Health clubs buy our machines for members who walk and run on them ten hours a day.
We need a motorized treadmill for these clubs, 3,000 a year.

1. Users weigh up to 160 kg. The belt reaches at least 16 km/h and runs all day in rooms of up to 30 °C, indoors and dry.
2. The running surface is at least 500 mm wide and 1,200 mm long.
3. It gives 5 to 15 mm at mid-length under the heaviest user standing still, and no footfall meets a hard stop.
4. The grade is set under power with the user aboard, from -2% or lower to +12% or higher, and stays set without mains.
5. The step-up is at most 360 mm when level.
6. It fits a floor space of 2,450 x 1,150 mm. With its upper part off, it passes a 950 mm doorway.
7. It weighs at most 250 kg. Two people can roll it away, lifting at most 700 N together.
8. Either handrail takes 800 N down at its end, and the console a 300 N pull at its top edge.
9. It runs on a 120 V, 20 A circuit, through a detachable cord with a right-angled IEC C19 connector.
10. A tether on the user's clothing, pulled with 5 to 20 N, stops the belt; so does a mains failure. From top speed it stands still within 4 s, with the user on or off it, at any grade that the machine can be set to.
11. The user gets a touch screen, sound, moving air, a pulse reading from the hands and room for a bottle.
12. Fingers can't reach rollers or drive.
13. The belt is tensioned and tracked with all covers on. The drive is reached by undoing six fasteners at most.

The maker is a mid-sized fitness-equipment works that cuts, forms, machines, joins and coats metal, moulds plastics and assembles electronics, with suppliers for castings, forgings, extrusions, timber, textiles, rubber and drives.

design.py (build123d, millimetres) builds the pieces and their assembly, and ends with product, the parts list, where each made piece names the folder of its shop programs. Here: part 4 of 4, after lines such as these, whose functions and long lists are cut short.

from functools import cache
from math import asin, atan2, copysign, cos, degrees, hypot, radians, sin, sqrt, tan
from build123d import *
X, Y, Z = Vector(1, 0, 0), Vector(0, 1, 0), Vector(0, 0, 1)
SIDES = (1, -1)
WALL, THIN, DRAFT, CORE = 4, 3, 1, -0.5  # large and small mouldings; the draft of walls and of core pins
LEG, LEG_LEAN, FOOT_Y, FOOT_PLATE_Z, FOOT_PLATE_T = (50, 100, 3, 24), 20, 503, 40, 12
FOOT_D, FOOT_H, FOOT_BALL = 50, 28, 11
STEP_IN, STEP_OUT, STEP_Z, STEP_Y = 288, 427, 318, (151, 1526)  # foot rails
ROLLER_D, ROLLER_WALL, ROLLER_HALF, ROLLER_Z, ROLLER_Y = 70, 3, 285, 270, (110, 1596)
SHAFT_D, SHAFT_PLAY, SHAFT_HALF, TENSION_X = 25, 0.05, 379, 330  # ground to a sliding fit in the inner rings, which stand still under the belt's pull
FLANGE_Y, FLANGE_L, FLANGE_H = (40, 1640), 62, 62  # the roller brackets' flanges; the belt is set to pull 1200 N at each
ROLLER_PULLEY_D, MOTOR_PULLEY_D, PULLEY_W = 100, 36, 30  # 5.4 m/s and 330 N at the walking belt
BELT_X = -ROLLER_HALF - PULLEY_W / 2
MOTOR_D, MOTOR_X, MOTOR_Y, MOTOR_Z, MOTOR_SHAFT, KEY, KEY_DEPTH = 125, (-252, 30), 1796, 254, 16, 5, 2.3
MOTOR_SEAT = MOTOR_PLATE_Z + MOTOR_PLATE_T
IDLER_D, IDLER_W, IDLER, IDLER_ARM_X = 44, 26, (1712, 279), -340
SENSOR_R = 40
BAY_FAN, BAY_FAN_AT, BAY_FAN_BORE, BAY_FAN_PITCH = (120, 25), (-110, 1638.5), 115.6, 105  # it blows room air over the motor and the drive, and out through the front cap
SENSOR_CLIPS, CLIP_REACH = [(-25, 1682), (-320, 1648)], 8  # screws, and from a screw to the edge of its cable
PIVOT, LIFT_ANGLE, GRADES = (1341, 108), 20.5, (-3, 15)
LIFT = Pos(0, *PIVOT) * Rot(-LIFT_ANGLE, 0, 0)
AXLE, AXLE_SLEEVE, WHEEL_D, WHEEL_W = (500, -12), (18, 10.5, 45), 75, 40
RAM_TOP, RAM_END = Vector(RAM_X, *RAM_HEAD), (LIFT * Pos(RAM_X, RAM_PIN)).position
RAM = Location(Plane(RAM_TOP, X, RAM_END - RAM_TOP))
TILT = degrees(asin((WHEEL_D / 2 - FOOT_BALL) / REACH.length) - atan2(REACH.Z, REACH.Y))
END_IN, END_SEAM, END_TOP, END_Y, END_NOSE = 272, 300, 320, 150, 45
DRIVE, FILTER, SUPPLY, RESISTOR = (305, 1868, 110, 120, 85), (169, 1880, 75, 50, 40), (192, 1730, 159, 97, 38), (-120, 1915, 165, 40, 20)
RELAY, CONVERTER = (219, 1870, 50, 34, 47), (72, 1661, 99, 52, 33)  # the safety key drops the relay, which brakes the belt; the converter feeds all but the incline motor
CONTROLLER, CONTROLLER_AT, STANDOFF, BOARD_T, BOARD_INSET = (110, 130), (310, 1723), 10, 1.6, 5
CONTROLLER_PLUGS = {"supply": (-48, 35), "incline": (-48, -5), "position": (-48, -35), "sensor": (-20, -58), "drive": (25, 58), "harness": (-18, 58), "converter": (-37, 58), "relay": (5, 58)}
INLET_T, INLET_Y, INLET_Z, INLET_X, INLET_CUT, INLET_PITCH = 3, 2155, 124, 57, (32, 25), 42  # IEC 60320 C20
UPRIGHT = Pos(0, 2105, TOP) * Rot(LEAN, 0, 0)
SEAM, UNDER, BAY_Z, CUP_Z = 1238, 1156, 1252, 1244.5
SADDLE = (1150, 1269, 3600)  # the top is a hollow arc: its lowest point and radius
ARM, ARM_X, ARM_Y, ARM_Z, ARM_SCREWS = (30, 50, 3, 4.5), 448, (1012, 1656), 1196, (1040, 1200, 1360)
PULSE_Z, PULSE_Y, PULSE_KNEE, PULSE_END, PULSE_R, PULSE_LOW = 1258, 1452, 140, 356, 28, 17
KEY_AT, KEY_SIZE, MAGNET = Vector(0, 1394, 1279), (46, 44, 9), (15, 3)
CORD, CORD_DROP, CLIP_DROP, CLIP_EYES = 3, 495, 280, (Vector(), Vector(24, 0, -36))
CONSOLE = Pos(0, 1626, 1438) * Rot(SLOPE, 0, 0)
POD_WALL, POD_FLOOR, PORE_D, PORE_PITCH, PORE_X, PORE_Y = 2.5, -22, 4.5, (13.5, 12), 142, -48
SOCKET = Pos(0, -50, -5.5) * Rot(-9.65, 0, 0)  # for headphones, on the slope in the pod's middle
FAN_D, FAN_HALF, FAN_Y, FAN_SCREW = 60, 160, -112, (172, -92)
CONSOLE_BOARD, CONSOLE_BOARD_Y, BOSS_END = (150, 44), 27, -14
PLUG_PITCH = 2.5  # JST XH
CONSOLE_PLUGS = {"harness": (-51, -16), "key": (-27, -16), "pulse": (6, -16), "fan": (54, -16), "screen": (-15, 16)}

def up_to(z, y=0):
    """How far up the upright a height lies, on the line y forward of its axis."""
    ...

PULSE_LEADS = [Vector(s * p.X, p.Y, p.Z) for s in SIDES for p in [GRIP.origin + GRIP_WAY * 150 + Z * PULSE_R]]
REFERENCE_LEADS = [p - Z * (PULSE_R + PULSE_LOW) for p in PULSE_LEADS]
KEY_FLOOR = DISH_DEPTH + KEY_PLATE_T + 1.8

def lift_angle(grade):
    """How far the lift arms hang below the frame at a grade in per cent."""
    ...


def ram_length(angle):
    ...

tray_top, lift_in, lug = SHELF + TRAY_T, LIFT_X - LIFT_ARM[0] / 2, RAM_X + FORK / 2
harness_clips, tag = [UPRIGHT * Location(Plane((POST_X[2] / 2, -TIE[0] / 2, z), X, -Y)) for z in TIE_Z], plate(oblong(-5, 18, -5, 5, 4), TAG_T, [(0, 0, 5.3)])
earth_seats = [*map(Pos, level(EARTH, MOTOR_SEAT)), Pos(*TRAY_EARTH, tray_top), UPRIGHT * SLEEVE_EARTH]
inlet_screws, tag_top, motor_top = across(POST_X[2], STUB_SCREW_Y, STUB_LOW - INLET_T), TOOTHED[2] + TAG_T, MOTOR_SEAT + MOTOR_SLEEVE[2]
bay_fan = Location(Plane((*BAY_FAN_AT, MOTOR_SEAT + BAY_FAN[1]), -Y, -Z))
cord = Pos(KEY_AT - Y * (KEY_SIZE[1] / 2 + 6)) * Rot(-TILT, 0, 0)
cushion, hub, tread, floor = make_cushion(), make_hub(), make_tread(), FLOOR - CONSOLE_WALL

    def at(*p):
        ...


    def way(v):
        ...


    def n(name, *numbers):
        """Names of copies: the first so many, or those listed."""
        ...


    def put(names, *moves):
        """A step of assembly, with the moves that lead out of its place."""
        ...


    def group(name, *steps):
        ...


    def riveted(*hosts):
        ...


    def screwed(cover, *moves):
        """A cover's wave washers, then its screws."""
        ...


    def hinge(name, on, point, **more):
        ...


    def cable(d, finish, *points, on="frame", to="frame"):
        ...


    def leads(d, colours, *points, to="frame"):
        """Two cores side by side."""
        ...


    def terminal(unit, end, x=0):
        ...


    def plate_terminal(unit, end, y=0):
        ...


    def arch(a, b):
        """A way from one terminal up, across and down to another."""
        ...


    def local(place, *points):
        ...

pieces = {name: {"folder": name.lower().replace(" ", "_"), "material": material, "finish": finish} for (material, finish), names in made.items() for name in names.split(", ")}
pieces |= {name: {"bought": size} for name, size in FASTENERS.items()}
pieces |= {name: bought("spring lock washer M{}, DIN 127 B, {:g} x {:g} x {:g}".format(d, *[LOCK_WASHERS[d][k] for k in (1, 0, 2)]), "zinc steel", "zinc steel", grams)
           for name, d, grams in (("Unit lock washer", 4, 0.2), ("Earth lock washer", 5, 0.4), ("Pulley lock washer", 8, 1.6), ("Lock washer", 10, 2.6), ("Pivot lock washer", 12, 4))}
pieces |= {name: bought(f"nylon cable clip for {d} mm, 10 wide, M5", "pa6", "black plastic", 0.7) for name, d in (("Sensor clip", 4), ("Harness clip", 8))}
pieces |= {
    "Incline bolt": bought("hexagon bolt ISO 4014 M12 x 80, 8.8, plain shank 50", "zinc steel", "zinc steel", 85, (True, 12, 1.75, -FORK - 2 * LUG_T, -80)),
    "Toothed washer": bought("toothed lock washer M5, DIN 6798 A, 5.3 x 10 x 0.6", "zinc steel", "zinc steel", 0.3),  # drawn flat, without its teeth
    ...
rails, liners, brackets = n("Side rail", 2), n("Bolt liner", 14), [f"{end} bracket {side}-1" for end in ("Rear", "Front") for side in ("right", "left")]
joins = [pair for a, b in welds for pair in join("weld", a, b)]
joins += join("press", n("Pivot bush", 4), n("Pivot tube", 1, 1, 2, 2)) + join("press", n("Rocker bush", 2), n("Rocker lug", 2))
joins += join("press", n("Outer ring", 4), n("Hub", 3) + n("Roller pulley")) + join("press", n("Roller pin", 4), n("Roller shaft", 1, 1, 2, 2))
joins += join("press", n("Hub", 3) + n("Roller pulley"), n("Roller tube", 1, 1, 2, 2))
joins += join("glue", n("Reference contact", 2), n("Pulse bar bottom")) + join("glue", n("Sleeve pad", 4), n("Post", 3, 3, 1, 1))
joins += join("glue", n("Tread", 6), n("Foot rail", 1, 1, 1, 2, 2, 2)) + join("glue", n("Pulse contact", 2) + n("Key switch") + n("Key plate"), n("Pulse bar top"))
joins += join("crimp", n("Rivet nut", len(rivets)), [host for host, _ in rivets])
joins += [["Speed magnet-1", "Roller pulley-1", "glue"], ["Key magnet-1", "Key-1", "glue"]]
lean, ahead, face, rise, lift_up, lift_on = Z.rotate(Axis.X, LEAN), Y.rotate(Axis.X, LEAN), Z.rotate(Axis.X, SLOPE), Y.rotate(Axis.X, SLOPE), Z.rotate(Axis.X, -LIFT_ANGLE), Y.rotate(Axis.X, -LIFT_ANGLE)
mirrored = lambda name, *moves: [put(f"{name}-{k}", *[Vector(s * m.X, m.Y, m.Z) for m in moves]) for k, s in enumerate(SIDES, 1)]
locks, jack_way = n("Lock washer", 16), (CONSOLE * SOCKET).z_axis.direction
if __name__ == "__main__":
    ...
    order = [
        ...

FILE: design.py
        put(n("Roller spacer", 2), Z * 150), put(locks[:2], Z * 150), put(n("Roller screw", 2), Y * 52, Z * 150),
        put("Speed sensor-1", -X * 150), put("Sensor nut-1", -X * 100),
        group("motor", put(["Motor-1", "Motor shaft-1"]), put("Shaft key-1", Z * 100), put("Motor pulley-1", -X * 100), put("Pulley washer-1", -X * 50), put("Pulley lock washer-1", -X * 50), put("Pulley screw-1", -X * 50)),
        put(n("Motor pad", 4), Z * 250), put("@motor", Z * 3, X * 36, Z * 300), put(n("Motor pad", 8)[4:], Z * 250),
        put(n("Motor sleeve", 4), Z * 250), put(n("Motor washer", 4), Z * 250), put(n("Motor bolt", 4), Z * 250), put(n("Motor nut", 4), -Z * 40),
        put(["Idler hub-1", "Idler pulley-1"], Z * 150), put("Idler bolt-1", X * 90, Z * 150), put("Idler washer-1", -X * 150), put("Idler nut-1", -X * 150),
        put(["Incline motor-1", "Incline rod-1"], RAM.y_axis.direction * 60, (RAM_TOP - RAM_END) * 1.3),
        *[put(f"Incline {name}-{k}", X * out, Z * 100 * s) for k, s in enumerate(SIDES, 1) for name, out in (("bolt", 90), ("washer", -32), ("nut", -30))],
        put("Ram guard-1", -Z * 15, -Y * 100, -Z * 200), put(n("Ram guard screw", 2), -Z * 30),
        put(["Motor drive-1", "Mains filter-1", "Incline supply-1", "Power relay-1", "Converter-1", "Braking resistor-1"], Z * 250), put(n("Unit lock washer", 12), Z * 250), put(n("Unit screw", 12), Z * 250),
        put(n("Standoff", 4), Z * 250), put("Controller board-1", Z * 250), put(n("Board screw", 4), Z * 250), *[put(n(name, 3), Z * 250) for name in ("Toothed washer", "Earth tag", "Earth lock washer", "Earth screw")],
        put("Inlet bracket-1", Y * 200), put(n("Toothed washer", 5, 6), -Z * 50), put(n("Inlet bracket screw", 2), -Z * 50), put(["Mains inlet-1", "Power switch-1"], Y * 60), put(n("Inlet screw", 4), Y * 50),
        *mirrored("Insert bracket", Z * 100), put(n("Insert screw", 2), X * 60), put(n("Insert screw", 3, 4), -X * 60),
        put("Rear cap-1", -Y * 200), *screwed("Rear cap", -Z.rotate(Axis.X, -DRAFT) * 50), put(["End cover right-1", "End cover left-1"], -Y * 220),
        *screwed("End cover", Z * 20, Y * 120), put("Front cap-1", Y * 250), *screwed("Front cap", Z * 250), put(n("Cord spacer", 2), Y * 60), put("Cord cover-1", Y * 60), put(n("Cord cover screw", 2), Y * 60),
        put(["Side cover right-1", "Side cover left-1"], Z * 200), *screwed("Side cover", Z * 200),
        group("upright", put("Post-2"), put(n("Tie", 4), ahead * 60), put(n("Post", 1, 3), ahead * 60), put("Head plate-1", Z * 50), put(liners[:6], ahead * 60),
              *riveted("Tie-1", "Tie-3"), put(n("Harness clip", 2), -ahead * 60), put(n("Harness screw", 2), -ahead * 60), put(n("Sleeve pad", 2), X * 40), put(n("Sleeve pad", 3, 4), -X * 40)),
        put("@upright", ahead * 150), put(locks[2:8], ahead * 100), put(n("Upright bolt", 6), ahead * 150),
        put("Upright sleeve-1", lean * 1200), *[put(name, -ahead * 30, lean * 150) for name in ("Toothed washer-4", "Earth tag-4", "Sleeve earth screw-1")],
        *[group(f"hood bracket {k}", put(f"Hood bracket-{k}"), put(f"Hood nut-{k}", -Z * 30)) for k in (1, 2)],
        group("hood", put("Hood-1"), put("@hood bracket 1", -Z * 150), put("@hood bracket 2", -Z * 150), put(n("Hood bracket screw", 4), -Z * 150)),
        put("@hood", lean * 275, -Y * 600), *mirrored("Hood side screw", X * 40), put(n("Hood front screw", 2), Z * 250),
        put("Collar-1", lean * 200), put("Lower handrail cover-1", lean * 100), put(n("Collar screw", 2), -Z * 60),
        *[group(f"strut {k}", put(f"Strut foot-{k}"), put(f"Strut-{k}", Z * 50), *riveted(f"Strut-{k}")) for k in (1, 2)],
        group("handrail frame", put("Yoke-1"), put(liners[6:], Z * 60), put("Handrail arm-1", X * 50), put("Pulse tube-1", -X * 50), put("Handrail arm-2", -X * 50), put("@strut 1", Z * 50), put("@strut 2", Z * 50),
              put(n("Strut washer", 4), -Z * 30), put(locks[12:], -Z * 30), put(n("Strut bolt", 4), -Z * 70)),
        put("@handrail frame", Z * 120), put(locks[8:12], Z * 50), put(n("Yoke bolt", 4), Z * 80),
        put("Upper handrail cover-1", Z * 10, rise * 500), put(n("Handrail screw", 6), -Z * 120), put(n("Cup screw", 2), -Z * 120),
        group("pod", put("Speaker pod-1"), put("Headphone socket-1", -jack_way * 40), put("Socket nut-1", jack_way * 20)),
        group("console face", put("Console front-1"), put("@pod", face * 80), put("Fan grille-1", face * 80), put(["Fan-1", "Touch screen-1", "Console board-1"] + n("Speaker", 2), -face * 100),
              put(n("Fan screw", 2) + n("Speaker screw", 4) + n("Screen screw", 8), -face * 100)),
        group("console", put("Console back-1"), put("@console face", face * 150), put(n("Shell screw", 6), -face * 100)),
        put("@console", rise * 400), *screwed("Console", -face * 40),
        group("pulse bar", put("Pulse bar top-1"), put(n("Pulse contact", 2) + n("Key plate"), Z * 50), put("Key switch-1", -Z * 50)),
        group("pulse bar underside", put("Pulse bar bottom-1"), put(n("Reference contact", 2), -Z * 50)),
        put("@pulse bar", Z * 60, -Y * 100), put("@pulse bar underside", -Z * 150), put(n("Pulse screw", 4), -Z * 80),
        group("key", put("Key-1"), put("Key magnet-1", -Z * 20)), put("@key", Z * 40), put("Clip-1", -Y * 100)]

    low, high = (lift_angle(grade) for grade in GRADES)
    stroke = [ram_length(angle) - ram_length(LIFT_ANGLE) for angle in (low, high)]
    axle = (LIFT * Pos(0, *AXLE)).position
    mains, direct, signal = ("black", "white"), ("red", "black"), ("yellow", "grey")
    plug = {name: Vector(CONTROLLER_AT) + Vector(*p, tray_top + STANDOFF + BOARD_T) for name, p in CONTROLLER_PLUGS.items()}
    socket = {name: Vector(-x, CONSOLE_BOARD_Y + y, BOSS_END - BOARD_T) for name, (x, y) in CONSOLE_PLUGS.items()}
    plug["relay"], socket["fan"] = plug["relay"] - X * PLUG_PITCH / 2, socket["fan"] + X * PLUG_PITCH / 2  # these leads take the first two of three pins
    inlet, switch = (Vector(s * INLET_X, INLET_Y - 24, INLET_Z) for s in SIDES)
    motor_out, brake_out = terminal(DRIVE, -1, -35), terminal(DRIVE, -1, -20)  # their plus poles are one inside the drive
    to_socket = lambda name: local(CONSOLE, (socket[name].X, -156, -96), (socket[name].X, -120, -112), (socket[name].X, -60, -108), socket[name] - Z * 45, socket[name])
    from_pod = lambda s: [(s * 110, PULSE_Y - 16, PULSE_Z + 6), (s * 340, 1400, 1248), (s * 400, 1398, 1254), (s * 428, 1409, 1248), (s * 429, 1416, 1242), (s * 429, 1419, 1233),
                          (s * 429, 1432, 1230), (s * 429, 1470, 1231), (s * 418, 1535, 1228), (s * 398, 1562, 1222), (s * 120, 1575, 1220), (s * 30, 1585, 1256)]
    earths, motor_box = [(place * Pos(16, 0, tag_top)).position for place in earth_seats], Vector(MOTOR_X[1] - 45, MOTOR_Y, MOTOR_Z + MOTOR_D / 2 + 15)
    clipped = [[(x + s * 12, y + CLIP_REACH + 2, MOTOR_SEAT + 3.2) for s in (1, 0, -1)] for x, y in SENSOR_CLIPS]
    cables = [  # the detachable mains cord, NEMA 5-20P to C19, is left off
        *leads(3, mains, inlet, inlet + Vector(-12, -11, 0), switch + Vector(12, -11, 0), switch),
        *leads(3, mains, switch + Z * 8, (-72, 2020, 145), (-72, 1997, 198), (0, 1978, 232), (125, 1980, 238), (162, 1945, 256), terminal(FILTER, 1)),
        cable(3, "green plastic", inlet + Z * 8, (35, 2030, 150), (35, 1995, 196), (32, 1945, 196), earths[0]),
        cable(3, "green plastic", earths[1], earths[1] + Z * 60, motor_box + Vector(20, 50, 12), motor_box + Vector(18, 12, 0)),
        cable(3, "green plastic", earths[1], earths[1] + Vector(-8, 15, 40), (5, 1975, 240), earths[3]),
        cable(3, "green plastic", earths[1], earths[1] + Vector(10, 20, 45), (45, 1990, 222), (130, 1994, 215), (205, 1962, 215), earths[2]),
        cable(3, "green plastic", earths[2], earths[2] + Z * 60, (200, 1916, 250), terminal(FILTER, 1, 16)),
        cable(3, "green plastic", earths[2], earths[2] + Z * 95, (248, 1920, 296), terminal(DRIVE, 1, -44)),
        cable(2, "green plastic", earths[2], earths[2] + Vector(10, -10, 30), (240.5, 1870, 215), (240.5, 1825, 240), (230, 1808, 246), terminal(SUPPLY, 1, 32)),
        *leads(3, mains, *arch(terminal(FILTER, -1, 10), terminal(RELAY, -1))), *leads(3, mains, *arch(terminal(RELAY, 1), terminal(DRIVE, 1, -25))),
        *leads(2, mains, *arch(terminal(FILTER, -1, -5), terminal(SUPPLY, 1))), *leads(2, mains, *arch(terminal(FILTER, -1, -15), plate_terminal(CONVERTER, 1, 12))),
        *leads(3, direct, *arch(motor_out, motor_box)),
        *leads(2, direct, brake_out, terminal(DRIVE, -1, -25) + Z * 25, (150, 1925, 290), (125, 1972, 260), (55, 1972, 258), (-35, 1925, 235), plate_terminal(RESISTOR, 1)),
        *[cable(d, "black plastic", *arch(terminal(RELAY, end, 10), out - X * (d * 0.6)))  # at rest the relay's third pole joins the minus leads, and the resistor brakes the motor
          for d, end, out in ((3, -1, motor_out), (2, 1, brake_out))],
        *leads(2, direct, plate_terminal(CONVERTER, -1, -10), (50, 1648, 238), (230, 1648, 240), (290, 1720, 240), plug["converter"] + Z * 30, plug["converter"]),
        *leads(1.5, direct, *arch(plate_terminal(CONVERTER, -1, 10), bay_fan.position + X * (BAY_FAN[0] / 2 - 1))),
        *leads(1.5, direct, plug["relay"], plug["relay"] + Z * 45, (245, 1800, 258), (222, 1862, 272), (*RELAY[:2], tray_top + RELAY[4])),
        *leads(2, direct, *arch(terminal(SUPPLY, -1), plug["supply"])), *leads(1.5, signal, *arch(plug["drive"], terminal(DRIVE, -1, 25))),
        *leads(2, direct, *arch(plug["incline"], *local(RAM, (31, 62, 110))), to="incline motor"),
        *leads(1.5, signal, *arch(plug["position"], *local(RAM, (31, 62, 125))), to="incline motor"),
        *leads(1.5, signal, plug["sensor"], plug["sensor"] + Z * 30, (245, 1700, 236), (140, 1694, 228), (110, 1693, 186), *clipped[0],
               (-55, 1704, 187), (-165, 1704, 187), (-205, 1680, 182), *clipped[1], (-368, 1660, 200), (-400, 1630, 228), (BELT_X - PULLEY_W / 2 - 73, ROLLER_Y[1], ROLLER_Z - SENSOR_R)),
        *leads(3.5, ("black", "grey"), plug["harness"], plug["harness"] + Z * 40, (200, 1815, 270), (145, 1890, 265), (140, 1990, 205), (85, 2005, 198), (72, 2025, 170),
               *local(UPRIGHT, (70, -30, 10)), *[(place * Pos(CLIP_REACH + 4, 0, 5.2)).position for place in harness_clips], *local(UPRIGHT, (70, -34, up_to(UNDER + 8, -34))),
               (70, 1587, ARM_Z - 8), (60, 1585, 1256), *to_socket("harness")),  # five cores in two sheaths
        *leads(1.5, signal, KEY_AT + Vector(0, 22, -KEY_FLOOR - 4), *from_pod(1), *to_socket("key")),
        *[cable(2, "grey plastic", lead, lead - Z * 10, *from_pod(s)[1:], *to_socket("pulse")) for lead, s in zip(PULSE_LEADS, SIDES)],  # screened
        *[cable(1.5, "blue plastic", lead, lead + Z * 4, lead + Vector(s * 2, -11, 6), lead + Vector(s * 10, -19, 18), *from_pod(s)[1:], *to_socket("pulse")) for lead, s in zip(REFERENCE_LEADS, SIDES)],
        *leads(2, direct, *local(CONSOLE, socket["screen"], socket["screen"] - Z * 25, (0, 85, -30), (0, 120, BOSS_END - 10.5))),  # power and serial pairs
        *leads(1.5, signal, *local(CONSOLE, *local(SOCKET, (0, 0, -POD_WALL - 10)), (0, -50, -45), (30, 0, -50), (40, 85, -30), (40, 120, BOSS_END - 10.5))),
        *leads(1.5, direct, *local(CONSOLE, socket["fan"], socket["fan"] - Z * 45, (-50, -40, -70), (-50, FAN_Y + FAN_D / 2, -55))),
        *[core for s in SIDES for core in leads(1.5, direct, *local(CONSOLE, (s * 100, 120, BOSS_END - 10.5), (s * 100, 85, -30), (s * PORE_X, -20, -78), (s * PORE_X, PORE_Y, floor - 24)))],
        cable(CORD, "red cloth", (0, 1378, 1240), (0, 1376, 1222), (0, 1395, 1212), (0, 1420, 1220), (0, 1428, 1235)),
        cable(CORD, "red cloth", *local(cord, Z * THIN, -Z * CLIP_DROP, (0, 0, 40 - CORD_DROP), (12, 0, -CORD_DROP), (24, 0, 40 - CORD_DROP), CLIP_EYES[1] - Z * (CLIP_DROP - 4)), on="key", to="key")]

    bodies = {
        "feet": n("Foot base", 2),
        "lift": n("Lift arm", 2) + n("Lift tube", 2) + n("Fork lug", 2) + n("Pivot tube", 2) + n("Axle liner", 2) + n("Pivot bush", 4) + n("Axle sleeve", 2) + n("Axle bolt", 2)
        + n("Axle washer", 2) + n("Axle nut", 2) + ["Incline bolt-2", "Incline washer-2", "Incline nut-2"],
        "right wheel": ["Wheel-1"], "left wheel": ["Wheel-2"], "incline motor": ["Incline motor-1"], "incline": ["Incline rod-1"],
        "motor": ["Motor shaft-1", "Shaft key-1", "Motor pulley-1", "Pulley washer-1", "Pulley lock washer-1", "Pulley screw-1"], "idler": ["Idler pulley-1"], "bay fan": ["Bay fan rotor-1"],
        "drive roller": ["Roller tube-2", "Hub-3", "Roller pulley-1", "Speed magnet-1"] + n("Outer ring", 3, 4),
        "idler roller": ["Roller tube-1"] + n("Hub", 2) + n("Outer ring", 2), "key": ["Key-1", "Key magnet-1", "Clip-1"]}  # the clip only hangs on the key's cord

    def copies(steps):
        return [name for step in steps for name in (step.get("put") or copies(step["steps"])) if name[0] != "@"]

    bodies["frame"] = [name for name in copies(order) if not any(name in body for body in bodies.values())]
    product = {
        "name": "Motorized treadmill", "yearly": 3000, "pieces": pieces, "joins": joins, "order": order, "cables": cables, "bodies": bodies,
        "joints": [  # levelling feet, tension screws and idler are drawn as set, and the deck's bending and rocking is no joint
            hinge("frame", "feet", (0, FOOT_Y, FOOT_BALL), range=[degrees(atan2(grade, 100)) - TILT for grade in GRADES]),
            hinge("motor", "frame", (BELT_X, MOTOR_Y, MOTOR_Z)), hinge("idler", "frame", (BELT_X, *IDLER)), hinge("bay fan", "frame", bay_fan.position, axis=way(Z)),
            hinge("drive roller", "frame", (0, ROLLER_Y[1], ROLLER_Z)), hinge("idler roller", "frame", (0, ROLLER_Y[0], ROLLER_Z)),
            hinge("lift", "frame", (0, *PIVOT), range=[LIFT_ANGLE - high, LIFT_ANGLE - low]), hinge("incline motor", "frame", RAM_TOP, range=[-10, 5]),
            {"name": "incline", "type": "slide", "on": "incline motor", "moves": "incline", "at": at(RAM_END), "axis": way(RAM_END - RAM_TOP).normalized(), "range": stroke,
             "holds_by": ["Incline rod-1", "Incline motor-1"]},  # its lead screw locks itself, and its own switches end the stroke
            hinge("right wheel", "lift", axle + X * (lift_in - 22)), hinge("left wheel", "lift", axle - X * (lift_in - 22)),
            {"name": "key", "type": "slide", "on": "frame", "moves": "key", "at": at(KEY_AT), "axis": way(Z), "range": [0, 40], "loose": True}],  # the cord draws it up the dish's ramp and off
        "loops": [{"between": ["incline", "lift"], "at": at(RAM_END), "axis": X},
                  {"between": ["feet", "lift"], "type": "slot", "at": at(axle), "axis": X, "along": Y}],
        "couples": [
            {"follows": "drive roller", "drive": "motor", "between": ["Roller pulley-1", "Motor pulley-1"], "belt": "Motor belt-1"},
            {"follows": "idler", "drive": "motor", "between": ["Idler pulley-1", "Motor pulley-1"], "belt": "Motor belt-1", "crossed": True},
            {"follows": "idler roller", "drive": "drive roller", "between": ["Roller tube-1", "Roller tube-2"], "belt": "Walking belt-1"}],
        "show": [{"light": True, "seconds": 0.5}, *[{"move": {"motor": turns * 360, "bay fan": turns * 180, "incline": travel}, "seconds": seconds, "steady": True}
                                                    for turns, travel, seconds in ((5, stroke[1], 1.3), (16, stroke[0], 2.8), (23, 0, 1.8))]],
        "carries": [{"on": ["Deck-1"], "newtons": 1775}, {"on": ["Handrail arm-1"], "newtons": 900}],
        "spec": {"size": [2180, None, None], "volts": 120, "watts": 1920,
                 "loads": [{"joint": "motor", "newton_metres": 4.3}, {"on": "Rear bracket right-1", "newtons": 1200, "way": way(Y), "at": at(TENSION_X, FLANGE_Y[0], ROLLER_Z)},
                           *[{"on": copy, "newtons": 900, "way": way(-Z), "at": at(p)} for copy, p in (
                               ("Upper handrail cover-1", (ARM_X, 1020, SADDLE[1] + 2)), ("End cover right-1", (350, 100, END_TOP - 1)), ("Foot rail-1", (320, 840, STEP_Z)))]],
                 "work": [{"drive": "incline", "by": "motor", "out": "frame", "travel": 10, "rated": 6000}]}}
